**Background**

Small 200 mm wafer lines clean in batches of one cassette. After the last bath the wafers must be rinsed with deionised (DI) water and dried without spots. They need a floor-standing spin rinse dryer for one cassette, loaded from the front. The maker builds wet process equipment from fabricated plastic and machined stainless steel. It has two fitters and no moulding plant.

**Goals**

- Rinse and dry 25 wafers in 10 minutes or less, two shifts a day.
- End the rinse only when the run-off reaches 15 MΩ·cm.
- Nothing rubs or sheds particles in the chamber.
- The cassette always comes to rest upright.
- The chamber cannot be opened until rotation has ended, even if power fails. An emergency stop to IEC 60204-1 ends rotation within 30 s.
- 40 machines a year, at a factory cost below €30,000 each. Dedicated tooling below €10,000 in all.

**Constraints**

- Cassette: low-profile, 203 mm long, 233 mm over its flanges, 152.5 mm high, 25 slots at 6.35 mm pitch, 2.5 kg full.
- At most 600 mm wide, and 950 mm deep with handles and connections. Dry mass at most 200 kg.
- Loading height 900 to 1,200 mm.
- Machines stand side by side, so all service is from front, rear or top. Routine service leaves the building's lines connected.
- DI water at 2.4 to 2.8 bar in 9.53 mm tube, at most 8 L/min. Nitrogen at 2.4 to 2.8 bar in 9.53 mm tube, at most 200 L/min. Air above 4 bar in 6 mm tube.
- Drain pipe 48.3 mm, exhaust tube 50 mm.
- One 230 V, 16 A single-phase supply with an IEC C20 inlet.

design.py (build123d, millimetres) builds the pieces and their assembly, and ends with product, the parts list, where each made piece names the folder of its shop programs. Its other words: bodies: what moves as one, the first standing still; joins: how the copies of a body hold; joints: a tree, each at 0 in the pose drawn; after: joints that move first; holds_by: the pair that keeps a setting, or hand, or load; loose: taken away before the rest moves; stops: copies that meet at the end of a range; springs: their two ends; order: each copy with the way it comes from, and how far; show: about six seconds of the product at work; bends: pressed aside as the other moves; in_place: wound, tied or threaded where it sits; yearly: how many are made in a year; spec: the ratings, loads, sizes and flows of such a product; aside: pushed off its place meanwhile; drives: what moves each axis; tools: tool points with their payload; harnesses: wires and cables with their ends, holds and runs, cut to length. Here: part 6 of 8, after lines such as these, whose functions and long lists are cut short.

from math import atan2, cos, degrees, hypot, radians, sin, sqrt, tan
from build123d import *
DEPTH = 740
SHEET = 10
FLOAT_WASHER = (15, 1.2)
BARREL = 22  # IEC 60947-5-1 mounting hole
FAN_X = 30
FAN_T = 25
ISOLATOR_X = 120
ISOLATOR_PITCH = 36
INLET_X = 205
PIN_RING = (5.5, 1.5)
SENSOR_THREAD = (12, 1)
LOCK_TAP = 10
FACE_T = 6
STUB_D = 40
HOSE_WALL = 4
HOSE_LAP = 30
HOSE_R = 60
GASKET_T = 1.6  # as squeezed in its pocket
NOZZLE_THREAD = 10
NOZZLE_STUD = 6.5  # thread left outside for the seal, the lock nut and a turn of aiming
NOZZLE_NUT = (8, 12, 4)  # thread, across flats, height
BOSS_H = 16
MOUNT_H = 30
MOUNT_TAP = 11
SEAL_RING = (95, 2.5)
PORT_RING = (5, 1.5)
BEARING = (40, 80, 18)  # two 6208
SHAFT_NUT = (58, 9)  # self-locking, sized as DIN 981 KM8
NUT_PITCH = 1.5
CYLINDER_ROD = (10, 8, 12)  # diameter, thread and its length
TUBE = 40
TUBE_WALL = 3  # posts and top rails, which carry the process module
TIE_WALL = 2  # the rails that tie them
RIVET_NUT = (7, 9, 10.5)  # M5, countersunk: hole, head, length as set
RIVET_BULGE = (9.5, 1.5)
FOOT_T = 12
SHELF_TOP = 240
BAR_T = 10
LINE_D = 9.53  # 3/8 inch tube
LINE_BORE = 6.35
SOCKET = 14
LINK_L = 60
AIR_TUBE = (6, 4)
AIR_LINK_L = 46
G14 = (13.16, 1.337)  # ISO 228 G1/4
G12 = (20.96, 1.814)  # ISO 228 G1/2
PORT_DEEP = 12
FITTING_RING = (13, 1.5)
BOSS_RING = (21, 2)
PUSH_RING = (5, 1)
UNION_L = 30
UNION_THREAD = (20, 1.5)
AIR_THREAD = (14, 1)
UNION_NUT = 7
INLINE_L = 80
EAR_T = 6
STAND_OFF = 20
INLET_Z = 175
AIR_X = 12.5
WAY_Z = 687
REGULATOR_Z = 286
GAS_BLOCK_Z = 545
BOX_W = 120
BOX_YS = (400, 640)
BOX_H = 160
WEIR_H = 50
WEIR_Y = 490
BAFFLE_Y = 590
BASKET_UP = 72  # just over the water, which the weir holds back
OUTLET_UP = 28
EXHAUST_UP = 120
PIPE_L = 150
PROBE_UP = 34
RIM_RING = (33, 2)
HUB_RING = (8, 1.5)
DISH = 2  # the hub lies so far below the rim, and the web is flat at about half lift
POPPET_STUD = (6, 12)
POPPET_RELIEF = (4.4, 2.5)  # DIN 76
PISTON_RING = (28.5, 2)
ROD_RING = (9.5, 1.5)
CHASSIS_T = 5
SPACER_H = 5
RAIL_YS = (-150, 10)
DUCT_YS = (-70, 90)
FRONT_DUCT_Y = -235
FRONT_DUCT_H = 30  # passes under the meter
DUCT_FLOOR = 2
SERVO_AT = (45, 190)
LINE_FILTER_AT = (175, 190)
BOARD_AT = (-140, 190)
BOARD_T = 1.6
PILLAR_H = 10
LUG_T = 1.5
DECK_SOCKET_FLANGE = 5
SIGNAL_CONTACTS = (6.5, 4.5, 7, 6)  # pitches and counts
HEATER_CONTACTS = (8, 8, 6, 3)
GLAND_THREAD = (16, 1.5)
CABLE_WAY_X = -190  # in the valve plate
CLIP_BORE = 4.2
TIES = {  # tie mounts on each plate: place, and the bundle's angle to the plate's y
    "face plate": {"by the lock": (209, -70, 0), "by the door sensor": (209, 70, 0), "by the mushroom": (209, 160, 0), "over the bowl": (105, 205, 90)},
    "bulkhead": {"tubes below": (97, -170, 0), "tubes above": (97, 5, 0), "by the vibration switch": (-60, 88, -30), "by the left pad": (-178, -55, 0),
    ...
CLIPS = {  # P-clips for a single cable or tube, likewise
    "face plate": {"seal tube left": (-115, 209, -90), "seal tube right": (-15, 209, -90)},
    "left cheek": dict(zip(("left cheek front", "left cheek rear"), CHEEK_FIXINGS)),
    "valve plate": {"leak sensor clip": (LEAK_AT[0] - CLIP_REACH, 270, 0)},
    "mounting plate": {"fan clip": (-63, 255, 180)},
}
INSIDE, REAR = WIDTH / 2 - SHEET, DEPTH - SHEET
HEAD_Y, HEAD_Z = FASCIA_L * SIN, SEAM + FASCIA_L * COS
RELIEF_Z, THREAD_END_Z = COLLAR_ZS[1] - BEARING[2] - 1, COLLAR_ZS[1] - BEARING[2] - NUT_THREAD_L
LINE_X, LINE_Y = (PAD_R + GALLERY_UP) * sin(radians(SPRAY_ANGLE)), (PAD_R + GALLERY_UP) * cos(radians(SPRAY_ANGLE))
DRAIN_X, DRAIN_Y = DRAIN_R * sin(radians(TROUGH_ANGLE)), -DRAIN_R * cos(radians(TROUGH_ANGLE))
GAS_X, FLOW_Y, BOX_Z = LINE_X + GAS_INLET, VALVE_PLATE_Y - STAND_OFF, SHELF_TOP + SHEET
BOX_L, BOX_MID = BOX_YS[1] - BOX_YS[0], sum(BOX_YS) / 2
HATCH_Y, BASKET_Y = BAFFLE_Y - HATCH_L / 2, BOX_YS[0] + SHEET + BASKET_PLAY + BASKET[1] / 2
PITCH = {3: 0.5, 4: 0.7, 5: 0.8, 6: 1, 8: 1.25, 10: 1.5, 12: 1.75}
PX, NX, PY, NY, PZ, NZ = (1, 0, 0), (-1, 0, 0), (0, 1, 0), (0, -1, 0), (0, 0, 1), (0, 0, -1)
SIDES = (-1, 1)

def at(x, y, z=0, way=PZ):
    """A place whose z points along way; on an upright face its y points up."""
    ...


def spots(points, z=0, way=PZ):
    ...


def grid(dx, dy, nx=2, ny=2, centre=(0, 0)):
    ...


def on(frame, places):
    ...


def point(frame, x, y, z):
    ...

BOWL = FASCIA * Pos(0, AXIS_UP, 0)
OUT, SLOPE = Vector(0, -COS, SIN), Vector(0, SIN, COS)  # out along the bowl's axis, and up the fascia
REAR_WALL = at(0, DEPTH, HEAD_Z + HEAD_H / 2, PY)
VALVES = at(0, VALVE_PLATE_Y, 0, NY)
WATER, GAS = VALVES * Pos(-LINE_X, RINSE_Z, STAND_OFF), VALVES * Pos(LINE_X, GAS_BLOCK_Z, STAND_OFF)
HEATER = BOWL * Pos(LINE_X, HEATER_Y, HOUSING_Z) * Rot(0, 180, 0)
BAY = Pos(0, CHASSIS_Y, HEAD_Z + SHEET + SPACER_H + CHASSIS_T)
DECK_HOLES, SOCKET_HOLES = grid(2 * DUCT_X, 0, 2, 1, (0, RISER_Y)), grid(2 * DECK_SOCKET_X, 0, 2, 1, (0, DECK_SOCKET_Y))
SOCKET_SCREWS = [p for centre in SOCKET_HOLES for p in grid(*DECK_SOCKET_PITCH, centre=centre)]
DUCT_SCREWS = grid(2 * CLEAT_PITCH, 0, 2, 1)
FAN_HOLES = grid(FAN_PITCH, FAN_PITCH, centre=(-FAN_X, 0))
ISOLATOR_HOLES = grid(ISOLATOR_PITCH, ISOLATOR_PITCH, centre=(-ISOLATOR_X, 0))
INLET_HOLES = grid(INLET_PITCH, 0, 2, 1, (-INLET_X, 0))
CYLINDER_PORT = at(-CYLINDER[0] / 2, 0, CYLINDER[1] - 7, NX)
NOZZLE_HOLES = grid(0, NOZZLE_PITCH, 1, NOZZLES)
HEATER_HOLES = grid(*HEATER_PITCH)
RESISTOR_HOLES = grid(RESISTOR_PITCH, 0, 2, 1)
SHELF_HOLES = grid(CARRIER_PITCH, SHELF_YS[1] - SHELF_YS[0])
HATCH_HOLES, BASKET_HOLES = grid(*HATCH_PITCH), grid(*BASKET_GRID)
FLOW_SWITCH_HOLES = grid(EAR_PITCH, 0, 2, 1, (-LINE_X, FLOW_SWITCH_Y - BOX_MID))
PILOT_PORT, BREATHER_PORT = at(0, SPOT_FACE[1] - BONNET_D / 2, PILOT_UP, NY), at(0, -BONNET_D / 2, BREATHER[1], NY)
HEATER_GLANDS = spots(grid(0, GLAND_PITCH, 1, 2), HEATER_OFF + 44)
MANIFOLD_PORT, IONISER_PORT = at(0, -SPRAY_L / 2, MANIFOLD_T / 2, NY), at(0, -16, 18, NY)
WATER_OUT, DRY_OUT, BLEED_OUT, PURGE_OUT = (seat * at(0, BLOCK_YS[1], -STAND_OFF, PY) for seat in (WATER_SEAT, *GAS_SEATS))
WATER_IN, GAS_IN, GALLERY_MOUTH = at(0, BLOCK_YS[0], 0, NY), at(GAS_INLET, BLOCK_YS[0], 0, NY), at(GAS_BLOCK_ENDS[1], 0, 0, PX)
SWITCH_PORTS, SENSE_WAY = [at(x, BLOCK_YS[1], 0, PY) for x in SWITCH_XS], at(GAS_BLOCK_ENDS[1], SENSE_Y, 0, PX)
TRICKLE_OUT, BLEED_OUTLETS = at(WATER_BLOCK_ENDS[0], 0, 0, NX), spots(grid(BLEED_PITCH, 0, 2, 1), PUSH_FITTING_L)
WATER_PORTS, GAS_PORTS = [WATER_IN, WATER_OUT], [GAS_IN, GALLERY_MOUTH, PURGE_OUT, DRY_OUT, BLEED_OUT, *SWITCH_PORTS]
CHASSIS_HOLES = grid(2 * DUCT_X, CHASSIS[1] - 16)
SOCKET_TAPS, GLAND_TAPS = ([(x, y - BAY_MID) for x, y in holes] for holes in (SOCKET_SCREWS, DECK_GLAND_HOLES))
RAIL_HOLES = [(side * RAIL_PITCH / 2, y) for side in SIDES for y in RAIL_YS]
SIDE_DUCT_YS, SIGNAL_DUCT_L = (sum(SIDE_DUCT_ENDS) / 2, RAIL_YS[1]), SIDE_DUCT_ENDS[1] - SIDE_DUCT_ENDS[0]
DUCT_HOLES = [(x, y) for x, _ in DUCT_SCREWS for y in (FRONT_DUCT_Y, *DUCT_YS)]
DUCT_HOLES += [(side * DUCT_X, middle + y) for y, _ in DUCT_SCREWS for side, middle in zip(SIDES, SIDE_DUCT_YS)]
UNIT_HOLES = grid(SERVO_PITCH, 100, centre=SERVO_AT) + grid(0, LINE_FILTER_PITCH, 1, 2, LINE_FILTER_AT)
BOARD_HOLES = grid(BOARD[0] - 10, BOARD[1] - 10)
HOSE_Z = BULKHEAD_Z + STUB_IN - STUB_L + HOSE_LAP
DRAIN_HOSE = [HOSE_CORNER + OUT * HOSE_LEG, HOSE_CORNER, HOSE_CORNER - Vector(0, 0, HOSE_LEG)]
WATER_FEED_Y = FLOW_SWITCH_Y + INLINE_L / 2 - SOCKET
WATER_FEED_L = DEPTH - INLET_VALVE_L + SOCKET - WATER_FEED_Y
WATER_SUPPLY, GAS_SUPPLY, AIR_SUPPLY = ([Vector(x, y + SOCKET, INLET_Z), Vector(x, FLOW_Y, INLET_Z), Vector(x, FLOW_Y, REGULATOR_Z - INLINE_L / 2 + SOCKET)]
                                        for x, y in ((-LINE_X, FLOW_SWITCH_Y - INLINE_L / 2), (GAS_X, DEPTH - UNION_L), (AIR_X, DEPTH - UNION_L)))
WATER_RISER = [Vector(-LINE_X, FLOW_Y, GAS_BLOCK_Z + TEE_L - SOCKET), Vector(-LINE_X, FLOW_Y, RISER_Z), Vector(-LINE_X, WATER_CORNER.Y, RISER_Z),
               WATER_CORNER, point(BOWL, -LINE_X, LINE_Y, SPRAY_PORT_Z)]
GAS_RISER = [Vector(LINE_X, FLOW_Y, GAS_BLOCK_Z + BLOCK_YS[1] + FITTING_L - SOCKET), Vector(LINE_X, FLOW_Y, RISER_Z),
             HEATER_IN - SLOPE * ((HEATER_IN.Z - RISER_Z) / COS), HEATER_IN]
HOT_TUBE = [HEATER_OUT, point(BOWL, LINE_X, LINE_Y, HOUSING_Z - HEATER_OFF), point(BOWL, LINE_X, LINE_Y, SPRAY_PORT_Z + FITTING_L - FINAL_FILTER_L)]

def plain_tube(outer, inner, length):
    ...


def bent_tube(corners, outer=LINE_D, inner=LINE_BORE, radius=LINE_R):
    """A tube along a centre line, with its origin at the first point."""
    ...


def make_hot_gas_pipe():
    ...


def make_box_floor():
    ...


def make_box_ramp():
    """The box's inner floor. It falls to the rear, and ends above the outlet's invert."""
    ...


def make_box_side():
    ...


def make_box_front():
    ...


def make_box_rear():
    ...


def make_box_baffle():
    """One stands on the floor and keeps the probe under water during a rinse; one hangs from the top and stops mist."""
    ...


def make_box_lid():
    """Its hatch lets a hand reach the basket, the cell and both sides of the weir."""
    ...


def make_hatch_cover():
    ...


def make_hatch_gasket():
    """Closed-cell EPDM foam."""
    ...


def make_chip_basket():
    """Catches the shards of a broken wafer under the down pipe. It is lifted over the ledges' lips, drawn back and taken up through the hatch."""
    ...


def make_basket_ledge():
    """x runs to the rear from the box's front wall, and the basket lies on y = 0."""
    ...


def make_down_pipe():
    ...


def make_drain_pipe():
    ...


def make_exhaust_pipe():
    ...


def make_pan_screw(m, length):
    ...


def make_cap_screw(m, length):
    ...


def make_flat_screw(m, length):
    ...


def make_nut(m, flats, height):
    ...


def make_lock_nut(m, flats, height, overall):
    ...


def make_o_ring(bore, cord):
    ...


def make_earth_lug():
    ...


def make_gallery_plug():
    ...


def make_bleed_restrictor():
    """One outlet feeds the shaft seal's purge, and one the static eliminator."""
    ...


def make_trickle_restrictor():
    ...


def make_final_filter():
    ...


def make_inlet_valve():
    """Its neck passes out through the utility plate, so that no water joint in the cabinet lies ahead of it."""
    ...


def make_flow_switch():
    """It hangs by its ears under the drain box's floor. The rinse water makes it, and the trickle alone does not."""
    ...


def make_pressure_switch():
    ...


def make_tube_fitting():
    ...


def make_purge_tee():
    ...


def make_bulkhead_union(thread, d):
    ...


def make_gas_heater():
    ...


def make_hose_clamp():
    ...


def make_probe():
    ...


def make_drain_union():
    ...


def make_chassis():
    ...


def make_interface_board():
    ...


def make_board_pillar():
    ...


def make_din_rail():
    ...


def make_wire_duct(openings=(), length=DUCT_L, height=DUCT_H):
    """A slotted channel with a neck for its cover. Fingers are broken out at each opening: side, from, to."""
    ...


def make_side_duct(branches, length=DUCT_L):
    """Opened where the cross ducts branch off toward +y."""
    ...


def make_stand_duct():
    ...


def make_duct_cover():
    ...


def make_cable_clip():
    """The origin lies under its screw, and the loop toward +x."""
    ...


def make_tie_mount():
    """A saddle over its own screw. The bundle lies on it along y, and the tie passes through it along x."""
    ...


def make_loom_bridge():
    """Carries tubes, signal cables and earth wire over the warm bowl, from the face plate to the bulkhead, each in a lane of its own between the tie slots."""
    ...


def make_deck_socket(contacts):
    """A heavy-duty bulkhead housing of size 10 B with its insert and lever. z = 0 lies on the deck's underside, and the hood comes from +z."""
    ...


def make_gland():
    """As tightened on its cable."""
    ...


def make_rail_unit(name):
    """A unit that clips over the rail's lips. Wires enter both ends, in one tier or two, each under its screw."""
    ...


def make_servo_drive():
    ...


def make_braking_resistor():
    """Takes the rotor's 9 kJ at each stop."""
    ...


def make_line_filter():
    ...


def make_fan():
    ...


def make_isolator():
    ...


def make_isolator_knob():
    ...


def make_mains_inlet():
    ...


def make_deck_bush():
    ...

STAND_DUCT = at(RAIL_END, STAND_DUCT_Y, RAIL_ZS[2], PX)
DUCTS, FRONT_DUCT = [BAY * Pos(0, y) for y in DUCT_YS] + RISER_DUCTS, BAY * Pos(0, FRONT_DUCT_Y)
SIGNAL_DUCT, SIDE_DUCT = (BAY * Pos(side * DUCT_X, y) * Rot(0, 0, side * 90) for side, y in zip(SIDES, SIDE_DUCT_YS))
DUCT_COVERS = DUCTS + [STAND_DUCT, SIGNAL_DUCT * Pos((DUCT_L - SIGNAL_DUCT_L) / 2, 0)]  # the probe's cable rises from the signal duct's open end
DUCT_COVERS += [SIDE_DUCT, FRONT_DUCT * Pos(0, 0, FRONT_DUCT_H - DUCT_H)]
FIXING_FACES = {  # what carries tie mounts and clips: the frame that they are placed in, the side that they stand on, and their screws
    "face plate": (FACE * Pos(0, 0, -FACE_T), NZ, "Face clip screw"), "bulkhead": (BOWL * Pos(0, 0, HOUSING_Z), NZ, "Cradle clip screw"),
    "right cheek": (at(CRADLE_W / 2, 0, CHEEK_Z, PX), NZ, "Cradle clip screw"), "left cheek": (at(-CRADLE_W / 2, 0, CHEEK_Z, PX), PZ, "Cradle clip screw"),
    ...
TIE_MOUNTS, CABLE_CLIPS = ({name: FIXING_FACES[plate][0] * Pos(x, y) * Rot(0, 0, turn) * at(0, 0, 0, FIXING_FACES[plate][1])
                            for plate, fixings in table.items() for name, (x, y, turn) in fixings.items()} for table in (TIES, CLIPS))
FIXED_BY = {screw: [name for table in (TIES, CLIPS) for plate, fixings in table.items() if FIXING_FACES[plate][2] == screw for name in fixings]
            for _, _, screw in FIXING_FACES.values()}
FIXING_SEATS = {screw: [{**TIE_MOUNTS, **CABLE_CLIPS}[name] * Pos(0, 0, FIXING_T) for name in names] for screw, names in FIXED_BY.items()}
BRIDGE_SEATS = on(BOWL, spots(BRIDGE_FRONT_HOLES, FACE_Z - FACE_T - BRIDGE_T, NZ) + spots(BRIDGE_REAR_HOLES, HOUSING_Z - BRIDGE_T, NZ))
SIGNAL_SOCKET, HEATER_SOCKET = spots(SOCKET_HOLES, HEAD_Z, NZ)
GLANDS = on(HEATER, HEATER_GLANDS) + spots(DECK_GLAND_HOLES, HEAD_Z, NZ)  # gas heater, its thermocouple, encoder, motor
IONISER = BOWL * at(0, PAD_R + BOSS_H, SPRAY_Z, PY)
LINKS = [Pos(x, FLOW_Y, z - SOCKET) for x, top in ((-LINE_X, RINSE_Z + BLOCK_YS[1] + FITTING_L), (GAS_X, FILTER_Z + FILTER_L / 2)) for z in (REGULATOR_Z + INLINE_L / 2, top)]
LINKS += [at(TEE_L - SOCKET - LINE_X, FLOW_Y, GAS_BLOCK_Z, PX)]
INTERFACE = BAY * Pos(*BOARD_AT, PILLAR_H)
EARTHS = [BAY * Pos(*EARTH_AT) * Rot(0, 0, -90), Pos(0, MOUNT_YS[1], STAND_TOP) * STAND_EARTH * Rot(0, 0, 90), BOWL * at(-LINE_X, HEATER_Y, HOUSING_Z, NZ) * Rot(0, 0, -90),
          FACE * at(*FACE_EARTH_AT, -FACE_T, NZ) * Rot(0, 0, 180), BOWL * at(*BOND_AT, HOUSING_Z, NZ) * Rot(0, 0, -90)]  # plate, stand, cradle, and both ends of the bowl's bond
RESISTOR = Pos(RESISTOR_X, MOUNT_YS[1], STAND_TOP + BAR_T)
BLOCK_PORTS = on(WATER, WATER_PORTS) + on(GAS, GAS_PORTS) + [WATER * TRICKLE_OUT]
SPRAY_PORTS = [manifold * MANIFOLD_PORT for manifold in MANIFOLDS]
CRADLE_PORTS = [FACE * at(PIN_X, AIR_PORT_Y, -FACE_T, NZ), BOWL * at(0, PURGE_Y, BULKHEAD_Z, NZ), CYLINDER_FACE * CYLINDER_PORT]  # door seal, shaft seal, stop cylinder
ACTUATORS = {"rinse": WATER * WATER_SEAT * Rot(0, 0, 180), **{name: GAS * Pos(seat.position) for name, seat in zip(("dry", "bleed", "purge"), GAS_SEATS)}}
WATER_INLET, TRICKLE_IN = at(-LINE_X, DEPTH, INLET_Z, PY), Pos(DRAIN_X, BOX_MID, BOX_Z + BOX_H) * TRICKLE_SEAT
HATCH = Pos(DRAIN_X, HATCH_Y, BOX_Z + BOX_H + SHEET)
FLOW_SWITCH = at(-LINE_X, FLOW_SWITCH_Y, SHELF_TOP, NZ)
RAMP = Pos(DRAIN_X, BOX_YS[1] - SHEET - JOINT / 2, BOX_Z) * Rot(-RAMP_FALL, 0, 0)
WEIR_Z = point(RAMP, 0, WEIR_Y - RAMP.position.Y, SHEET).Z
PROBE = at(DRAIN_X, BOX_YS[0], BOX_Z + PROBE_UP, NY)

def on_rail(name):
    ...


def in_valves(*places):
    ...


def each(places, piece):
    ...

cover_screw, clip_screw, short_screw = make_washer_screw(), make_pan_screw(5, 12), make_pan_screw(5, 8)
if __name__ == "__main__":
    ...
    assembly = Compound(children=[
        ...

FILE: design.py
        *each([port * Pos(0, 0, 0.4 * PUSH_RING[1]) for port in CRADLE_PORTS + in_valves(PILOT_PORT) + [TRICKLE_IN]], make_o_ring(*PUSH_RING)),  # Push fitting O-ring
        *each(on(GAS, SWITCH_PORTS), make_pressure_switch()),  # Pressure switch
        GAS * GALLERY_MOUTH * make_gallery_plug(),  # Gallery plug-1
        GAS * BLEED_OUT * make_bleed_restrictor(),  # Bleed restrictor-1
        WATER * TRICKLE_OUT * make_trickle_restrictor(),  # Trickle restrictor-1
        SPRAY_PORTS[1] * make_final_filter(),  # Final filter-1
        *each(SPRAY_PORTS[:1] + on(WATER, WATER_PORTS) + on(GAS, [GAS_IN, PURGE_OUT, DRY_OUT]), make_tube_fitting()),  # Tube fitting
        *each([port * Pos(0, 0, 0.4 * FITTING_RING[1]) for port in SPRAY_PORTS + BLOCK_PORTS], make_o_ring(*FITTING_RING)),  # Fitting O-ring
        *each([port * Pos(0, 0, 0.4 * BOSS_RING[1]) for port in (IONISER, PROBE)], make_o_ring(*BOSS_RING)),  # Boss O-ring
        VALVES * Pos(-LINE_X, GAS_BLOCK_Z, STAND_OFF) * make_purge_tee(),  # Purge tee-1
        *each(LINKS, plain_tube(LINE_D, LINE_BORE, LINK_L)),  # Link tube
        WATER_INLET * make_inlet_valve(),  # Inlet valve-1
        FLOW_SWITCH * make_flow_switch(),  # Flow switch-1
        *each(on(Pos(0, BOX_MID), spots(FLOW_SWITCH_HOLES, SHELF_TOP - EAR_T, NZ)), make_cap_screw(5, 16)),  # Flow switch screw
        at(-LINE_X, WATER_FEED_Y, INLET_Z, PY) * plain_tube(LINE_D, LINE_BORE, WATER_FEED_L),  # Water feed tube-1
        at(GAS_X, DEPTH, INLET_Z, PY) * make_bulkhead_union(UNION_THREAD[0], LINE_D),  # Inlet union-1
        *each([WATER_INLET, at(GAS_X, REAR, INLET_Z, NY)], make_nut(UNION_THREAD[0], 27, UNION_NUT)),  # Union nut
        at(AIR_X, DEPTH, INLET_Z, PY) * make_bulkhead_union(AIR_THREAD[0], AIR_TUBE[0]),  # Air inlet-1
        at(AIR_X, REAR, INLET_Z, NY) * make_nut(AIR_THREAD[0], 19, UNION_NUT),  # Air inlet nut-1
        Pos(WATER_SUPPLY[0]) * bent_tube(WATER_SUPPLY),  # Water supply tube-1
        Pos(GAS_SUPPLY[0]) * bent_tube(GAS_SUPPLY),  # Gas supply tube-1
        Pos(AIR_SUPPLY[0]) * bent_tube(AIR_SUPPLY, *AIR_TUBE, 10 * AIR_TUBE[0]),  # Air supply tube-1
        Pos(AIR_X, FLOW_Y, REGULATOR_Z + INLINE_L / 2 - SOCKET) * plain_tube(*AIR_TUBE, AIR_LINK_L),  # Air link tube-1
        Pos(WATER_RISER[0]) * bent_tube(WATER_RISER),  # Water riser tube-1
        Pos(GAS_RISER[0]) * bent_tube(GAS_RISER),  # Gas riser tube-1
        Pos(HOT_TUBE[0]) * make_hot_gas_pipe(),  # Hot gas pipe-1
        HEATER * make_gas_heater(),  # Gas heater-1
        *each(on(HEATER, spots(HEATER_HOLES, 4)), make_cap_screw(5, 12)),  # Heater screw
        # drain
        Pos(0, BOX_MID, BOX_Z) * make_box_floor(),  # Drain box floor-1
        *each(on(Pos(0, BOX_MID), spots(SHELF_HOLES, BOX_Z - SHEET / 2)), cover_screw),  # Drain box screw
        *each([at(DRAIN_X + side * (BOX_W / 2 + SHEET), BOX_MID, BOX_Z, way) for side, way in zip(SIDES, (NX, PX))], make_box_side()),  # Drain box side
        at(DRAIN_X, BOX_YS[0], BOX_Z, NY) * make_box_front(),  # Drain box front-1
        at(DRAIN_X, BOX_YS[1], BOX_Z, PY) * make_box_rear(),  # Drain box rear-1
        RAMP * make_box_ramp(),  # Drain box ramp-1
        *each([at(DRAIN_X, WEIR_Y, WEIR_Z, NY), at(DRAIN_X, BAFFLE_Y, BOX_Z + BOX_H - WEIR_H, NY)], make_box_baffle()),  # Baffle
        Pos(DRAIN_X, BOX_MID, BOX_Z + BOX_H) * make_box_lid(),  # Drain box top-1
        *each([at(DRAIN_X + side * (BOX_W - SHEET) / 2, BOX_YS[0] + SHEET, BOX_Z + BASKET_UP, PX) for side in SIDES], make_basket_ledge()),  # Basket ledge
        Pos(DRAIN_X, BASKET_Y, BOX_Z + BASKET_UP) * make_chip_basket(),  # Chip basket-1
        HATCH * make_hatch_gasket(),  # Hatch gasket-1
        HATCH * make_hatch_cover(),  # Hatch cover-1
        *each(on(HATCH, spots(HATCH_HOLES, SHEET)), make_pan_screw(5, 20)),  # Hatch screw
        at(*(DRAIN_HOSE[-1] + Vector(0, 0, HOSE_LAP)), NZ) * make_down_pipe(),  # Down pipe-1
        at(DRAIN_X, BOX_YS[1] - SHEET, BOX_Z + OUTLET_UP, PY) * make_drain_pipe(),  # Drain pipe-1
        at(DRAIN_X, BOX_YS[1] - SHEET, BOX_Z + EXHAUST_UP, PY) * make_exhaust_pipe(),  # Exhaust pipe-1
        at(DRAIN_X, BOX_YS[1] - SHEET + PIPE_L, BOX_Z + OUTLET_UP, PY) * make_drain_union(),  # Drain union-1
        PROBE * make_probe(),  # Resistivity probe-1
        Pos(DRAIN_HOSE[0]) * bent_tube(DRAIN_HOSE, STUB_D + 2 * HOSE_WALL, STUB_D - 0.6, HOSE_R),  # Drain hose-1
        *each([BOWL * Pos(DRAIN_X, DRAIN_Y, HOSE_Z - HOSE_LAP / 2), Pos(DRAIN_HOSE[-1] + Vector(0, 0, HOSE_LAP / 2))], make_hose_clamp()),  # Hose clip
        # electrical bay
        BAY * make_chassis(),  # Mounting plate-1
        *each(on(BAY, spots(CHASSIS_HOLES, -CHASSIS_T, NZ)), plain_tube(12, 5.3, SPACER_H)),  # Plate spacer
        *each(on(BAY, spots(CHASSIS_HOLES)), make_pan_screw(5, 20)),  # Plate screw
        *each([BAY * Pos(0, y) for y in RAIL_YS], make_din_rail()),  # DIN rail
        *each(on(BAY, spots(RAIL_HOLES, 1) + spots(UNIT_HOLES, 2)), make_pan_screw(4, 8)),  # Gear screw
        on_rail("Controller") * make_rail_unit("Controller"),  # Controller-1
        on_rail("Signal terminals") * make_rail_unit("Signal terminals"),  # Signal terminals-1
        on_rail("Safety relay") * make_rail_unit("Safety relay"),  # Safety relay-1
        on_rail("Door relay") * make_rail_unit("Door relay"),  # Door relay-1
        on_rail("Temperature controller") * make_rail_unit("Temperature controller"),  # Temperature controller-1
        on_rail("Standstill monitor") * make_rail_unit("Standstill monitor"),  # Standstill monitor-1
        on_rail("Power supply") * make_rail_unit("Power supply"),  # Power supply-1
        on_rail("Drive breaker") * make_rail_unit("Drive breaker"),  # Drive breaker-1
        on_rail("Gas heater relay") * make_rail_unit("Gas heater relay"),  # Gas heater relay-1
        on_rail("Bowl heater relay") * make_rail_unit("Bowl heater relay"),  # Bowl heater relay-1
        on_rail("Heater breaker") * make_rail_unit("Heater breaker"),  # Heater breaker-1
        on_rail("Contactor") * make_rail_unit("Contactor"),  # Contactor-1
        on_rail("Main breaker") * make_rail_unit("Main breaker"),  # Main breaker-1
        on_rail("Mains terminals") * make_rail_unit("Mains terminals"),  # Mains terminals-1
        BAY * Pos(*SERVO_AT) * make_servo_drive(),  # Servo drive-1
        RESISTOR * make_braking_resistor(),  # Braking resistor-1
        *each(on(RESISTOR, spots(RESISTOR_HOLES, 2)), short_screw),  # Resistor screw
        BAY * Pos(*LINE_FILTER_AT) * make_line_filter(),  # Line filter-1
        INTERFACE * make_interface_board(),  # Interface board-1
        *each(on(BAY * Pos(*BOARD_AT), spots(BOARD_HOLES)), make_board_pillar()),  # Board pillar
        *each(on(INTERFACE, spots(BOARD_HOLES, BOARD_T)), make_pan_screw(3, 6)),  # Board screw
        REAR_WALL * Pos(-FAN_X, 0, -SHEET) * make_fan(),  # Fan-1
        REAR_WALL * Pos(-ISOLATOR_X, 0, -SHEET) * make_isolator(),  # Isolator-1
        REAR_WALL * Pos(-ISOLATOR_X, 0) * make_isolator_knob(),  # Isolator knob-1
        *each(on(REAR_WALL, spots(ISOLATOR_HOLES)), make_pan_screw(4, 20)),  # Isolator screw
        *each(on(REAR_WALL, spots(FAN_HOLES)), make_pan_screw(4, 40)),  # Fan screw
        *each(on(REAR_WALL, spots(FAN_HOLES, -SHEET - FAN_T, NZ)), make_lock_nut(4, 7, 3.2, 5)),  # Fan nut
        REAR_WALL * Pos(-INLET_X, 0) * make_mains_inlet(),  # Mains inlet-1
        *each(on(REAR_WALL, spots(INLET_HOLES, 3)), make_flat_screw(3, 10)),  # Inlet screw
        *each(EARTHS, make_earth_lug()),  # Earth lug
        *each([earth * Pos(0, 0, LUG_T) for earth in EARTHS], short_screw),  # Earth screw
        # ways for the cables
        *each(DUCTS, make_wire_duct()),  # Wire duct
        FRONT_DUCT * make_wire_duct(height=FRONT_DUCT_H),  # Front duct-1
        SIGNAL_DUCT * make_side_duct([SIDE_DUCT_YS[0] - y for y in (FRONT_DUCT_Y, *DUCT_YS)], SIGNAL_DUCT_L),  # Signal duct-1
        SIDE_DUCT * make_side_duct([y - SIDE_DUCT_YS[1] for y in DUCT_YS]),  # Side duct-1
        STAND_DUCT * make_stand_duct(),  # Stand duct-1
        *each(DUCT_COVERS, make_duct_cover()),  # Duct cover
        *each(on(BAY, spots(DUCT_HOLES, DUCT_FLOOR)), short_screw),  # Duct screw
        *each(on(STAND_DUCT, spots(DUCT_SCREWS, DUCT_FLOOR)), clip_screw),  # Stand duct screw
        BOWL * make_loom_bridge(),  # Loom bridge-1
        *each(BRIDGE_SEATS, short_screw),  # Bridge screw
        *each(TIE_MOUNTS.values(), make_tie_mount()),  # Tie mount
        *each(CABLE_CLIPS.values(), make_cable_clip()),  # Cable clip
        *each(FIXING_SEATS["Face clip screw"], short_screw),  # Face clip screw
        *each(FIXING_SEATS["Cradle clip screw"], short_screw),  # Cradle clip screw
        *each(FIXING_SEATS["Bay clip screw"], short_screw),  # Bay clip screw
        *each(FIXING_SEATS["Plate clip screw"], make_pan_screw(5, 10)),  # Plate clip screw
        *each(FIXING_SEATS["Post clip screw"], clip_screw),  # Post clip screw
        *each(FIXING_SEATS["Riser screw"], make_pan_screw(5, 20)),  # Riser screw
        *each(spots(DECK_HOLES, HEAD_Z + SHEET) + [VALVES * Pos(CABLE_WAY_X, WAY_Z)], make_deck_bush()),  # Deck grommet
        *each(GLANDS, make_gland()),  # Cable gland
        SIGNAL_SOCKET * make_deck_socket(SIGNAL_CONTACTS),  # Signal socket-1
        HEATER_SOCKET * make_deck_socket(HEATER_CONTACTS),  # Heater socket-1
        *each(spots(SOCKET_SCREWS, HEAD_Z - DECK_SOCKET_FLANGE, NZ), make_pan_screw(4, 16)),  # Socket screw
    ])


# ================================================================ the product
def made(name, material, finish):
    threads = {"threads": CUT_THREADS[name]} if name in CUT_THREADS else {}
    return {"folder": name.lower().replace(" ", "_"), "material": material, "finish": finish, **threads, **({"flexible": True} if name == "Diaphragm" else {})}


def bought(what, finish, material, grams, *threads, **more):
    return {"bought": what, "finish": finish, "material": material, "grams": grams, **({"threads": list(threads)} if threads else {}), **more}


def thread(male, d, pitch, z0, z1, x=0, y=0):
    return {"male": male, "d": d, "pitch": pitch, "from": [x, y, z0], "to": [x, y, z1]}


def port_thread(mouth, size, depth):
    return {"male": False, "d": size[0], "pitch": size[1], "from": list(mouth.position), "to": list(point(mouth, 0, 0, -depth))}


def copies(name, last, first=1):
    return [f"{name}-{k}" for k in range(first, last + 1)]


def put(names, way=None, travel=40):
    step = {"put": [names] if isinstance(names, str) else names}
    return step if way is None else {**step, "from": list(way), "travel": travel}


def put_by(names, *legs):
    return {**put(names), "path": [list(leg) for leg in legs]}


def joined(how, first, *others):
    return [[other, first, how] for other in others]


def fixing(name):
    """The copy that is this tie mount or clip."""
    return f"Tie mount-{list(TIE_MOUNTS).index(name) + 1}" if name in TIE_MOUNTS else f"Cable clip-{list(CABLE_CLIPS).index(name) + 1}"


def put_fixings(plate):
    """The steps that screw a plate's tie mounts and clips on."""
    frame, side, screw = FIXING_FACES[plate]
    names, way = [*TIES.get(plate, ()), *CLIPS.get(plate, ())], frame.z_axis.direction * side[2]
    return [put([fixing(name) for name in names], way), put([f"{screw}-{FIXED_BY[screw].index(name) + 1}" for name in names], way, 50)]


WHITE, STEEL, BLACK, GREY, PFA = "white plastic", "stainless steel", "black plastic", "light grey plastic", "#e6e8e4 plastic"
AIR = "#2f7fd6 plastic"
S304, S316 = "stainless steel 304", "stainless steel 316L"
MADE = {
    (S304, STEEL): ["Front post", "Rear post", "Side rail", "Top rail", "Duct rail", "Cross rail", "Carrier rail", "Foot plate", "Mount bar", "Right cheek", "Left cheek",
                    "Bulkhead", "Front bar", "Slide rail", "Face spacer"],
    ("stainless spring steel 301", STEEL): ["Valve spring"],
    ("PP", WHITE): ["Right wall", "Left wall", "Header", "Rear wall", "Deck", "Cleat", "Top cover", "Rear cover", "Service panel", "Fascia", "Lower panel", "Control panel",
                    "Door", "Passage plug", "Handle", "Upper hinge block", "Lower hinge block", "Seal plate", "Drip tray", "Valve plate", "Drain box floor", "Drain box side",
                    "Drain box front", "Drain box rear", "Baffle", "Drain box top", "Down pipe", "Drain pipe", "Exhaust pipe", "Pull cup", "Sensor cleat", "Magnet plug",
                    "Utility plate", "Drain box ramp", "Tray drain", "Hatch cover", "Chip basket", "Basket ledge"],
    (S316, STEEL): ["Face plate", "Bowl ring", "Bowl shell", "Bowl back", "Trough", "Trough end", "Drain stub", "Spray pad", "Ioniser boss", "Rotor plate", "Rotor ring",
                    "Rotor hoop", "Guide bar", "Tie rod", "Foot rod", "Balance weight", "Trim weight", "Retaining rod", "Rod retainer", "Drive plate", "Hub", "Shaft",
                    "Ring weight", "Pilot cap", "Upper hinge pin", "Lower hinge pin", "Hot gas pipe"],
    ("stainless steel 303", STEEL): ["Stop cam", "Plunger"],
    ("aluminium 6061-T6", "aluminium"): ["Bearing housing", "Motor bell", "Plunger guide", "Valve bonnet"],
    ("aluminium 5052-H32", "aluminium"): ["Mounting plate"],
    ("stainless steel 420", STEEL): ["Seal sleeve"],
    ("stainless steel 430", STEEL): ["Strike"],
    ("PTFE", WHITE): ["Thrust washer", "Diaphragm"],
    ("PVDF", "#ece6d4 plastic"): ["Spray manifold", "Water block", "Gas block", "Gas block plug", "Valve cap", "Rod sleeve"],
    ("PCTFE", PFA): ["Poppet"],
    ("acetal (POM)", BLACK): ["Valve piston"],
    ("rubber FKM", "black rubber"): ["Door seal", "Bead ring", "Manifold gasket"],
    ("foam", "black rubber"): ["Hatch gasket"],
    ("PC", "clear"): ["Window"],
    ("acrylic", "#18246a plastic"): ["Name plate"],
    ("FR4", "green plastic"): ["Interface board"],
    ("stainless steel 316", STEEL): ["Loom bridge"],
}

CUT_THREADS = {
    "Shaft": [thread(True, BEARING[0], NUT_PITCH, RELIEF_Z, THREAD_END_Z)],
    "Foot plate": [thread(False, 12, PITCH[12], 0, -FOOT_T)],
    "Deck": [port_thread(hole, GLAND_THREAD, SHEET) for hole in spots(GLAND_TAPS)],
    "Drain box front": [port_thread(at(0, PROBE_UP), G12, SHEET)],
    "Ioniser boss": [port_thread(at(0, 0, BOSS_H), G12, BOSS_H)],
    "Spray manifold": [port_thread(MANIFOLD_PORT, G14, PORT_DEEP), *[port_thread(seat, (8, PITCH[8]), NOZZLE_THREAD + 2) for seat in spots(NOZZLE_HOLES, GASKET_T, NZ)]],
    "Water block": [port_thread(port, G14, PORT_DEEP) for port in [*WATER_PORTS, TRICKLE_OUT]],
    "Gas block": [port_thread(port, G14, PORT_DEEP) for port in GAS_PORTS],
    "Poppet": [thread(True, POPPET_STUD[0], PITCH[POPPET_STUD[0]], POPPET_RELIEF[1], POPPET_STUD[1])],
    "Valve piston": [thread(False, POPPET_STUD[0], PITCH[POPPET_STUD[0]], -DISH, POPPET_STUD[1] + 2 - DISH)],
}
STANDARD = {  # screws, nuts and washers are A4 stainless; the screws of cradle, bowl, spindle and positioner have a locking patch
    "ISO7045 M5x10": ["Plate clip screw"], "ISO7045 M5x12": ["Stand duct screw", "Post clip screw"], "ISO7045 M4x16": ["Socket screw"],
    "ISO7045 M5x20": ["Top screw", "Fascia screw", "Plate screw", "Hatch screw", "Riser screw"], "ISO7045 M5x25": ["Hinge screw"],
    "ISO7045 M5x8": ["Earth screw", "Duct screw", "Face clip screw", "Cradle clip screw", "Bay clip screw", "Bridge screw", "Resistor screw"],
    "ISO7045 M4x8": ["Gear screw"], "ISO7045 M4x20": ["Window screw", "Isolator screw"], "ISO7045 M4x25": ["Sensor screw"], "ISO7045 M4x40": ["Fan screw"],
    "ISO7045 M3x6": ["Board screw"], "ISO7045 M3x8": ["Buzzer screw", "Catch screw"], "ISO10642 M3x10": ["Strike screw", "Inlet screw"], "ISO10642 M6x25": ["Face screw"],
    "ISO4762 M4x12": ["Dog screw"], "ISO4762 M4x20": ["Rotor screw", "Handle screw"], "ISO4762 M4x40": ["Manifold screw"],
    "ISO4762 M5x12": ["Seal plate screw", "Heater screw"], "ISO4762 M5x16": ["Valve screw", "Flow switch screw"], "ISO4762 M5x20": ["Motor screw"], "ISO4762 M5x50": ["Block screw"],
    "ISO4762 M6x12": ["Retainer screw"], "ISO4762 M6x16": ["Bowl screw", "Rotor bolt"], "ISO4762 M6x70": ["Bell screw"], "ISO4762 M8x20": ["Housing screw"],
    "ISO4762 M4x30": ["Guide screw"], "ISO4762 M4x60": ["Cylinder screw", "Bonnet screw"], "ISO4762 M5x10": ["Lock screw"], "ISO2338 5x18": ["Roller pin"],
    "ISO4762 M8x30": ["Draw bolt"], "ISO4035 M12": ["Foot nut"], "ISO4017 M8x16": ["Mount screw"], "ISO10511 M4": ["Fan nut"],
    "ISO7089 M4": ["Manifold washer"], "ISO7089 M8": ["Mount washer", "Draw washer"], "MAGNET 8x3": ["Door magnet", "Cover magnet"],
    "ISO10642 M8x16": ["Rail screw"], "ISO2338 4x12": ["Hinge dowel"],
}
MOTOR = "brushless motor 750 W 230 V, 2.39 N m, 3000 rpm, 80 frame, with Hall sensors and encoder"
BALL_BEARING = "deep groove ball bearing 6208-2RS with contact seals, 40 x 80 x 18"
TRACK_ROLLER = "yoke track roller NATR5-PP, sealed needle bearing, 5 x 16 x 12"
TOUCH = "touch screen 4.3 inch, 24 V 7 W, 128 x 102"
MONITOR = "resistivity meter 96 x 48, 24 V 3 W"
SWITCH = "rocker switch 25 x 32 with pilot light, 2 poles, 24 V 10 A"
ESTOP = "emergency stop button 22 mm, twist to release, with guard"
ISOLATOR = "rotary isolator switch, 2 poles, 230 V 20 A"
AIR_CYLINDER = "compact air cylinder ISO 21287, bore 25, stroke 15, spring return, with two reed switches 24 V"
GUARD_LOCK = "solenoid guard lock 24 V 4 W, spring to lock, holds 1000 N, with two bolt contacts and hand release"
PFA_TUBE = "PFA tube 3/8 x 1/4 inch, {} long"
BARREL_THREAD, NIPPLE = thread(True, BARREL, 1, 0, -20), thread(True, *G14, 0, -9)
BOUGHT = {
    **{f"{name} screw": bought("pan head screw M5 x 16 with captive washer 15, ISO 10644", STEEL, S316, 5, thread(True, 5, PITCH[5], 0, FLOAT_WASHER[1] - 16))
       for name in ("Tray", "Wall", "Rear post", "Rear cleat", "Valve plate", "Drain box")},
    "Panel screw": bought("nylon pan head screw M5 x 20", "#e4e0cc plastic", "PA6", 0.7, thread(True, 5, PITCH[5], 0, -20)),
    "Screw cap": bought("ribbed push-in screw cap 15.5 for an 11 hole", WHITE, "PP", 0.7),
    "Tag stud": bought("round head grooved pin ISO 8746 3 x 6", STEEL, S304, 0.5),
    **{f"{name} O-ring": {"bought": f"ORING {bore}x{cord}", "material": "rubber FKM"} for name, (bore, cord) in (
        ("Port", PORT_RING), ("Pin", PIN_RING), ("Seal plate", SEAL_RING), ("Piston", PISTON_RING), ("Rod", ROD_RING), ("Fitting", FITTING_RING), ("Boss", BOSS_RING),
        ("Cap", BOSS_RING), ("Push fitting", PUSH_RING), ("Rim", RIM_RING), ("Poppet", HUB_RING))},
    "Shaft seal": bought("rotary shaft seal 50 x 72 x 8, dry-running PTFE lip in a stainless case", BLACK, "PTFE", 36),
    "Bearing inner ring": bought(BALL_BEARING, STEEL, "bearing steel 100Cr6", 185), "Bearing outer ring": bought(BALL_BEARING, STEEL, "bearing steel 100Cr6", 185),
    "Roller inner ring": bought(TRACK_ROLLER, STEEL, "bearing steel 100Cr6", 6), "Cam roller": bought(TRACK_ROLLER, STEEL, "bearing steel 100Cr6", 9),
    "Safety washer": bought("serrated safety washer for M6, 10 x 6.4 x 0.7", STEEL, S316, 0.3),
    "Small safety washer": bought("serrated safety washer for M4, 7 x 4.3 x 0.5", STEEL, S316, 0.1),
    "Key": bought("parallel key DIN 6885 A 10 x 8 x 32", STEEL, S316, 19),
    "Cam key": bought("parallel key DIN 6885 A 6 x 6 x 14", STEEL, S316, 4),
    "Shaft nut": bought("self-locking shaft nut M40 x 1.5", STEEL, S304, 85, thread(False, BEARING[0], NUT_PITCH, 0, -SHAFT_NUT[1])),
    "Wave spring": bought("wave spring for a bearing bore of 80, free height 6.5, 280 N at 4", STEEL, "stainless spring steel 301", 7, flexible=True),
    "Stop cylinder": bought(AIR_CYLINDER, "aluminium", "aluminium 6063-T6", 170, port_thread(CYLINDER_PORT, (5, PITCH[5]), 5)),
    "Cylinder rod": bought(AIR_CYLINDER, STEEL, S304, 27, thread(True, CYLINDER_ROD[1], PITCH[CYLINDER_ROD[1]], 0, -CYLINDER_ROD[2])),
    "Vibration switch": bought("vibration switch with M8 stud, 0 to 50 mm/s, 24 V", STEEL, S316, 115, thread(True, 8, PITCH[8], 0, -8)),
    "Levelling foot": bought("levelling foot M12 x 100, pad 58 with anchor lug", STEEL, S304, 290, thread(True, 12, PITCH[12], 24, 100)),
    **{name: bought("countersunk blind rivet nut M5, grip 1.5 to 4", STEEL, S304, 2, thread(False, 5, PITCH[5], -wall - RIVET_BULGE[1], -RIVET_NUT[2]), set=True)
       for name, wall in (("Rivet nut", TUBE_WALL), ("Carrier rivet nut", TIE_WALL))},
    "Tube plug": bought(f"ribbed plug for {TUBE} x {TUBE} x {TUBE_WALL} tube", BLACK, "HDPE", 10),
    "Shock mount": bought("rubber shock mount 40 x 30 with an M8 stud and an M8 tapped hole", "black rubber", "rubber NR", 95,
                          thread(True, 8, PITCH[8], 0, -BAR_T), thread(False, 8, PITCH[8], MOUNT_H, MOUNT_H - MOUNT_TAP)),
    "Magnet catch": bought("magnetic catch 10 N", WHITE, "ABS", 16),
    "Leak sensor": bought("leak sensor 24 V", BLACK, "PP", 20),
    "Touch screen": bought(TOUCH, "#62605c plastic", "ABS", 220), "Screen glass": bought(TOUCH, "#1c1f26 plastic", "glass", 30),
    "Resistivity meter": bought(MONITOR, "#b5aea6 plastic", "ABS", 245), "Meter display": bought(MONITOR, "#8d9a72 plastic", "glass", 5),
    "Power switch": bought(SWITCH, BLACK, "PA6", 12), "Rocker": bought(SWITCH, BLACK, "PA6", 3),
    "Green lamp": bought("pilot lamp 22 mm, green LED, 24 V 0.5 W", "#0b5f4c plastic", "PC", 18, BARREL_THREAD),
    "Amber lamp": bought("pilot lamp 22 mm, amber LED, 24 V 0.5 W", "#ff9d12 plastic", "PC", 18, BARREL_THREAD),
    "Alarm lamp": bought("flashing alarm lamp 22 mm, red LED, 24 V 0.5 W", "#a3182a plastic", "PC", 20, BARREL_THREAD),
    "Lamp nut": bought("ring nut M22 x 1", BLACK, "PA6", 3, thread(False, BARREL, 1, 0, 8)),
    "Buzzer": bought("piezo buzzer 30 mm, 24 V", BLACK, "ABS", 8),
    "Emergency stop": bought(ESTOP, "#e2b714 plastic", "PA6", 40, BARREL_THREAD), "Mushroom": bought(ESTOP, "#cf2f3c plastic", "PA6", 15),
    "Stop bezel": bought("push button 22 mm, red, spring return", "chrome", "zinc", 30, BARREL_THREAD),
    "Stop button": bought("push button 22 mm, red, spring return", "#8f2f38 plastic", "PC", 4),
    "Start bezel": bought("push button 22 mm, green, spring return", "chrome", "zinc", 30, BARREL_THREAD),
    "Start button": bought("push button 22 mm, green, spring return", "#25794f plastic", "PC", 4),
    "Contact block": bought("contact block with collar for a 22 mm button, 2 contacts, 24 V", BLACK, "PA6", 30, thread(False, BARREL, 1, 0, -16)),
    "Door sensor": bought("magnetic safety sensor M12, two contacts, 24 V", STEEL, S304, 30, thread(True, *SENSOR_THREAD, 8, -FACE_T)),
    "Guard lock": bought(GUARD_LOCK, "#cf2f3c plastic", "PA6-GF30", 95), "Lock bolt": bought(GUARD_LOCK, STEEL, S304, 11),
    "Lock pin": bought("actuator pin M8 for the guard lock", STEEL, S316, 29, thread(True, 8, PITCH[8], 0, 1 - LOCK_TAP)),
    "Cover sensor": bought("magnetic safety sensor 36 x 18 x 13, two contacts, 24 V", "#e2b714 plastic", "PBT-GF30", 20),
    "Door buffer": bought("stop buffer 10 x 10 with M5 stud", WHITE, "acetal (POM)", 2, thread(True, 5, PITCH[5], 0, -FACE_T)),
    "Nozzle": bought("flat fan nozzle M8, 0.85 L/min at 2.4 bar", STEEL, S316, 8, thread(True, 8, PITCH[8], NOZZLE_STUD, -NOZZLE_THREAD)),
    "Nozzle washer": bought("thread sealing washer for M8, 12 x 1", WHITE, "PTFE", 0.15),
    "Nozzle nut": bought("thin lock nut M8, small hexagon of 12", STEEL, S316, 2.4, thread(False, 8, PITCH[8], 0, NOZZLE_NUT[2])),
    "Bowl heater": bought("silicone heating pad 230 V 300 W with thermocouple, thermostat and thermal fuse", "#b5482a plastic", "silicone", 160),
    "Push fitting": bought("push-in fitting M5 for 4 mm tube", STEEL, S316, 5, thread(True, 5, PITCH[5], 0, -4)),
    "Coupling": bought("disc coupling 44 x 48 with clamp hubs, bores 19", "aluminium", "aluminium 7075-T6", 180),
    "Motor case": bought(MOTOR, "black paint", "aluminium A380", 2550), "Motor shaft": bought(MOTOR, STEEL, "steel C45", 255),
    "Water regulator": bought("pure water regulator 3/8 inch, 0.5 to 4 bar, with gauge", PFA, "PFA", 260),
    "Seal pressure switch": bought("in-line pressure switch for 4 mm tube, 0 to 4 bar, 24 V", BLACK, "PA6", 30),
    "Gallery plug": bought("hexagon plug G1/4", PFA, "PVDF", 6, NIPPLE),
    "Bleed restrictor": bought("twin push-in fitting G1/4 for 4 mm tubes, with two orifices of 0.8", STEEL, S316, 45, NIPPLE),
    "Trickle restrictor": bought("tube fitting G1/4 for 4 mm tube, with an orifice of 0.5", PFA, "PFA", 8, NIPPLE),
    "Final filter": bought("all-metal point-of-use gas filter 0.003 um, G1/4 to 3/8 inch, 200 L/min", STEEL, S316, 190, NIPPLE),
    "Inlet valve": bought("bulkhead solenoid valve 3/8 inch for pure water, normally closed, 24 V 5 W", PFA, "PFA", 240, thread(True, *UNION_THREAD, SHEET, -SHEET)),
    "Flow switch": bought("in-line flow switch 3/8 inch for pure water, closes above 4 L/min, 24 V", PFA, "PFA", 150),
    "Gas nozzle": bought("flat jet gas nozzle M8, 16 L/min at 2.8 bar", STEEL, S316, 8, thread(True, 8, PITCH[8], NOZZLE_STUD, -NOZZLE_THREAD)),
    "Static eliminator": bought("ionising nozzle G1/2 with nitrogen inlet, filter and high-voltage supply, 24 V 3 W", WHITE, "PVDF", 110, thread(True, *G12, 0, 2 - BOSS_H)),
    "Gas regulator": bought("nitrogen regulator 3/8 inch, 0.5 to 4 bar, with gauge", STEEL, S316, 620),
    "Air regulator": bought("air regulator 6 mm, 0.5 to 7 bar, with gauge", GREY, "aluminium A380", 210),
    "Gas filter": bought("in-line gas filter 0.01 um, 3/8 inch, 200 L/min", STEEL, S316, 260),
    "Filter clip": bought("saddle clip 40", WHITE, "PP", 12),
    "Solenoid bank": bought("bank of six 3/2 pilot solenoid valves 24 V 1 W, one latching with its own regulator", GREY, "aluminium A380", 520),
    "Pressure switch": bought("pressure switch G1/4, 1 to 4 bar, 24 V", STEEL, S316, 90, NIPPLE),
    "Tube fitting": bought("compression fitting G1/4 to 3/8 inch", PFA, "PFA", 18, NIPPLE),
    "Purge tee": bought("compression tee 3/8 inch with a check valve in its branch", PFA, "PFA", 50),
    "Inlet union": bought("bulkhead compression union 3/8 inch", PFA, "PFA", 35, thread(True, *UNION_THREAD, 0, -UNION_L)),
    "Union nut": bought("lock nut M20 x 1.5", PFA, "PVDF", 4, thread(False, *UNION_THREAD, 0, UNION_NUT)),
    "Air inlet": bought("bulkhead push-in union 6 mm with a check valve", STEEL, S316, 40, thread(True, *AIR_THREAD, 0, -UNION_L)),
    "Air inlet nut": bought("lock nut M14 x 1", STEEL, S316, 9, thread(False, *AIR_THREAD, 0, UNION_NUT)),
    "Water feed tube": bought(PFA_TUBE.format(round(WATER_FEED_L)), PFA, "PFA", 15, flexible=True),
    "Link tube": bought(PFA_TUBE.format(LINK_L), PFA, "PFA", 5, flexible=True),
    **{name: bought(PFA_TUBE.format(length), PFA, "PFA", round(0.085 * length), flexible=True)
       for name, line in (("Water supply tube", WATER_SUPPLY), ("Gas supply tube", GAS_SUPPLY), ("Water riser tube", WATER_RISER), ("Gas riser tube", GAS_RISER))
       for length in [round(sum((b - a).length for a, b in zip(line, line[1:])))]},
    "Air supply tube": bought("nylon air tube 6 x 4, 605 long", AIR, "PA6", 11, flexible=True),
    "Air link tube": bought(f"nylon air tube 6 x 4, {AIR_LINK_L} long", AIR, "PA6", 1, flexible=True),
    "Gas heater": bought("in-line nitrogen heater 230 V 1000 W with thermocouple, thermostat and thermal fuse", STEEL, S316, 1300,
                         *[port_thread(gland, GLAND_THREAD, 10) for gland in HEATER_GLANDS]),
    "Drain union": bought("PP socket union 1 1/2 inch", GREY, "PP", 130),
    "Resistivity probe": bought("resistivity probe G1/2, cell constant 0.05", BLACK, "titanium grade 2", 110, thread(True, *G12, 0, -12)),
    "Drain hose": bought("silicone elbow hose, bore 40", "#d8dcd8 plastic", "silicone", 100),
    "Hose clip": bought("worm drive hose clip 40 to 60", STEEL, S304, 22),
    "Plate spacer": bought("spacer 12 x 5.3 x 5", WHITE, "PA6", 0.5),
    "DIN rail": bought("top-hat rail 35 x 7.5, 400 long", "zinc steel", "galvanised steel DX51D", 150),
    "Wire duct": bought("slotted wire duct 30 x 40, 410 long", GREY, "PVC", 70),
    "Side duct": bought("slotted wire duct 30 x 40, 410 long, opened for two branches", GREY, "PVC", 68),
    "Signal duct": bought(f"slotted wire duct 30 x 40, {SIGNAL_DUCT_L:g} long, opened for three branches", GREY, "PVC", 76),
    "Stand duct": bought("slotted wire duct 30 x 40, 410 long, opened at both ends", GREY, "PVC", 66),
    "Front duct": bought("slotted wire duct 30 x 30, 410 long", GREY, "PVC", 62),
    "Duct cover": bought("clip-on cover for a wire duct 30 wide, 410 long", GREY, "PVC", 32),
    "Cable clip": bought(f"nylon P-clip for cables, bore {CLIP_BORE}", WHITE, "PA6", 0.5),
    "Tie mount": bought("screw-down saddle for cable ties up to 4.8 wide, for M5", WHITE, "PA6", 2.5),
    "Signal socket": bought("heavy-duty bulkhead socket size 10 B, plastic, IP65, with lever and rear-fitting crimp insert of 42 poles, 10 A", BLACK, "PA6-GF30", 95),
    "Heater socket": bought("heavy-duty bulkhead socket size 10 B, plastic, IP65, with lever and rear-fitting crimp insert of 18 poles and earth, 16 A, for 230 V",
                            BLACK, "PA6-GF30", 95),
    "Cable gland": {"bought": "GLAND M16", "finish": GREY, "material": "PA6"},
    "Controller": bought("programmable controller 24 V 6 W, 16 inputs and 16 outputs, Ethernet and RS-485, with rail clip", GREY, "PC-ABS V0", 480),
    "Signal terminals": bought("22 double-deck terminal blocks 2.5 mm2 with plug-in bridges, with rail clip", GREY, "PA6 V0", 260),
    "Safety relay": bought("safety relay 24 V, two channels, with instant contacts and contacts delayed up to 300 s, with rail clip", "#e2b714 plastic", "PA6 V0", 235),
    "Door relay": bought("safety relay 24 V for a guard, two channels, with instant contacts, with rail clip", "#e2b714 plastic", "PA6 V0", 190),
    "Standstill monitor": bought("standstill monitoring relay 24 V, reads the voltage of the windings, with rail clip", "#e2b714 plastic", "PA6 V0", 180),
    "Temperature controller": bought("temperature controller 24 V, two loops, with rail clip", BLACK, "PC-ABS V0", 180),
    "Power supply": bought("power supply 230 V to 24 V 60 W, with rail clip", GREY, "PC V0", 330),
    "Drive breaker": bought("circuit breaker 2 poles C6 230 V, with rail clip", WHITE, "PA6 V0", 220),
    "Heater breaker": bought("circuit breaker 2 poles B10 230 V, with rail clip", WHITE, "PA6 V0", 220),
    "Main breaker": bought("residual current and overcurrent circuit breaker C16 30 mA 230 V, with rail clip", WHITE, "PA6 V0", 230),
    "Gas heater relay": bought("solid-state relay 230 V 15 A, with rail clip", BLACK, "PA6 V0", 220),
    "Bowl heater relay": bought("solid-state relay 230 V 10 A, with rail clip", BLACK, "PA6 V0", 200),
    "Contactor": bought("contactor 18 A, 4 poles and a mirror contact, coil 24 V with suppressor, with rail clip", GREY, "PA6 V0", 480),
    "Mains terminals": bought("15 terminal blocks 4 mm2 with plug-in bridges, five of them for earth, with rail clip", GREY, "PA6 V0", 170),
    "Servo drive": bought("four-quadrant brushless servo amplifier 230 V 750 W, speed control at limited torque, with braking chopper and safe torque off",
                          "dark grey paint", "aluminium A380", 1500),
    "Braking resistor": bought("braking resistor 50 ohm 120 W in an aluminium case, IP65, with thermal fuse", "aluminium", "aluminium 6063-T6", 280),
    "Line filter": bought("mains line filter 230 V 16 A", "zinc steel", "steel DC01", 300),
    "Board pillar": bought("hexagon pillar M3 x 10, male and female", "brass", "brass C360", 2, thread(True, 3, PITCH[3], 0, -5), thread(False, 3, PITCH[3], PILLAR_H, 3)),
    "Fan": bought("fan 80 x 25, 24 V 2 W", BLACK, "PBT-GF30", 85),
    "Isolator": bought(ISOLATOR, GREY, "PA6 V0", 110, *[thread(False, 4, PITCH[4], 0, -12, x, y) for x, y in grid(ISOLATOR_PITCH, ISOLATOR_PITCH)]),
    "Isolator knob": bought(ISOLATOR, "#cf2f3c plastic", "PA6", 20),
    "Mains inlet": bought("mains inlet socket IEC 60320 C20, 230 V 16 A", BLACK, "PA6 V0", 22),
    "Earth lug": bought("ring lug M5 with toothed lock washer", "zinc steel", "copper", 3),
    "Deck grommet": bought("push-in grommet 32", "black rubber", "rubber EPDM", 6),
}

RAILS = [["Side rail-1", "Side rail-2", "Duct rail-1"], ["Side rail-3", "Side rail-4", "Top rail-1"]]  # left and right, from the floor up
STAND_JOINS = [join for k, name in enumerate(copies("Front post", 2) + copies("Rear post", 2)) for join in (
    joined("weld", name, f"Foot plate-{k + 1}", f"Cross rail-{k // 2 + 1}", f"Carrier rail-{k // 2 + 1}", *RAILS[k % 2]) + joined("press", name, f"Tube plug-{k + 1}"))]
STAND_JOINS += [join for low, middle, top in RAILS for join in (
    joined("weld", middle, *copies("Carrier rail", 5, 3)) + joined("weld", top, "Carrier rail-6", *copies("Mount bar", 2)))]
CAGE = copies("Guide bar", 6) + copies("Tie rod", 2) + copies("Foot rod", 4)
BOX_WALLS = ["Drain box front-1", "Drain box rear-1"]
VALVE_NUMBERS = {name: k + 1 for k, name in enumerate(ACTUATORS)}
TUBE_ENDS = {
    "Water feed tube-1": ("Inlet valve-1", "Flow switch-1"), "Water supply tube-1": ("Flow switch-1", "Water regulator-1"),
    "Link tube-1": ("Water regulator-1", "Tube fitting-2"), "Link tube-2": ("Tube fitting-3", "Purge tee-1"), "Water riser tube-1": ("Purge tee-1", "Tube fitting-1"),
    "Gas supply tube-1": ("Inlet union-1", "Gas regulator-1"), "Link tube-3": ("Gas regulator-1", "Gas filter-1"), "Link tube-4": ("Gas filter-1", "Tube fitting-4"),
    "Link tube-5": ("Tube fitting-5", "Purge tee-1"), "Gas riser tube-1": ("Tube fitting-6", "Gas heater-1"), "Hot gas pipe-1": ("Gas heater-1", "Final filter-1"),
    "Air supply tube-1": ("Air inlet-1", "Air regulator-1"), "Air link tube-1": ("Air regulator-1", "Solenoid bank-1"),
}
IN = -OUT
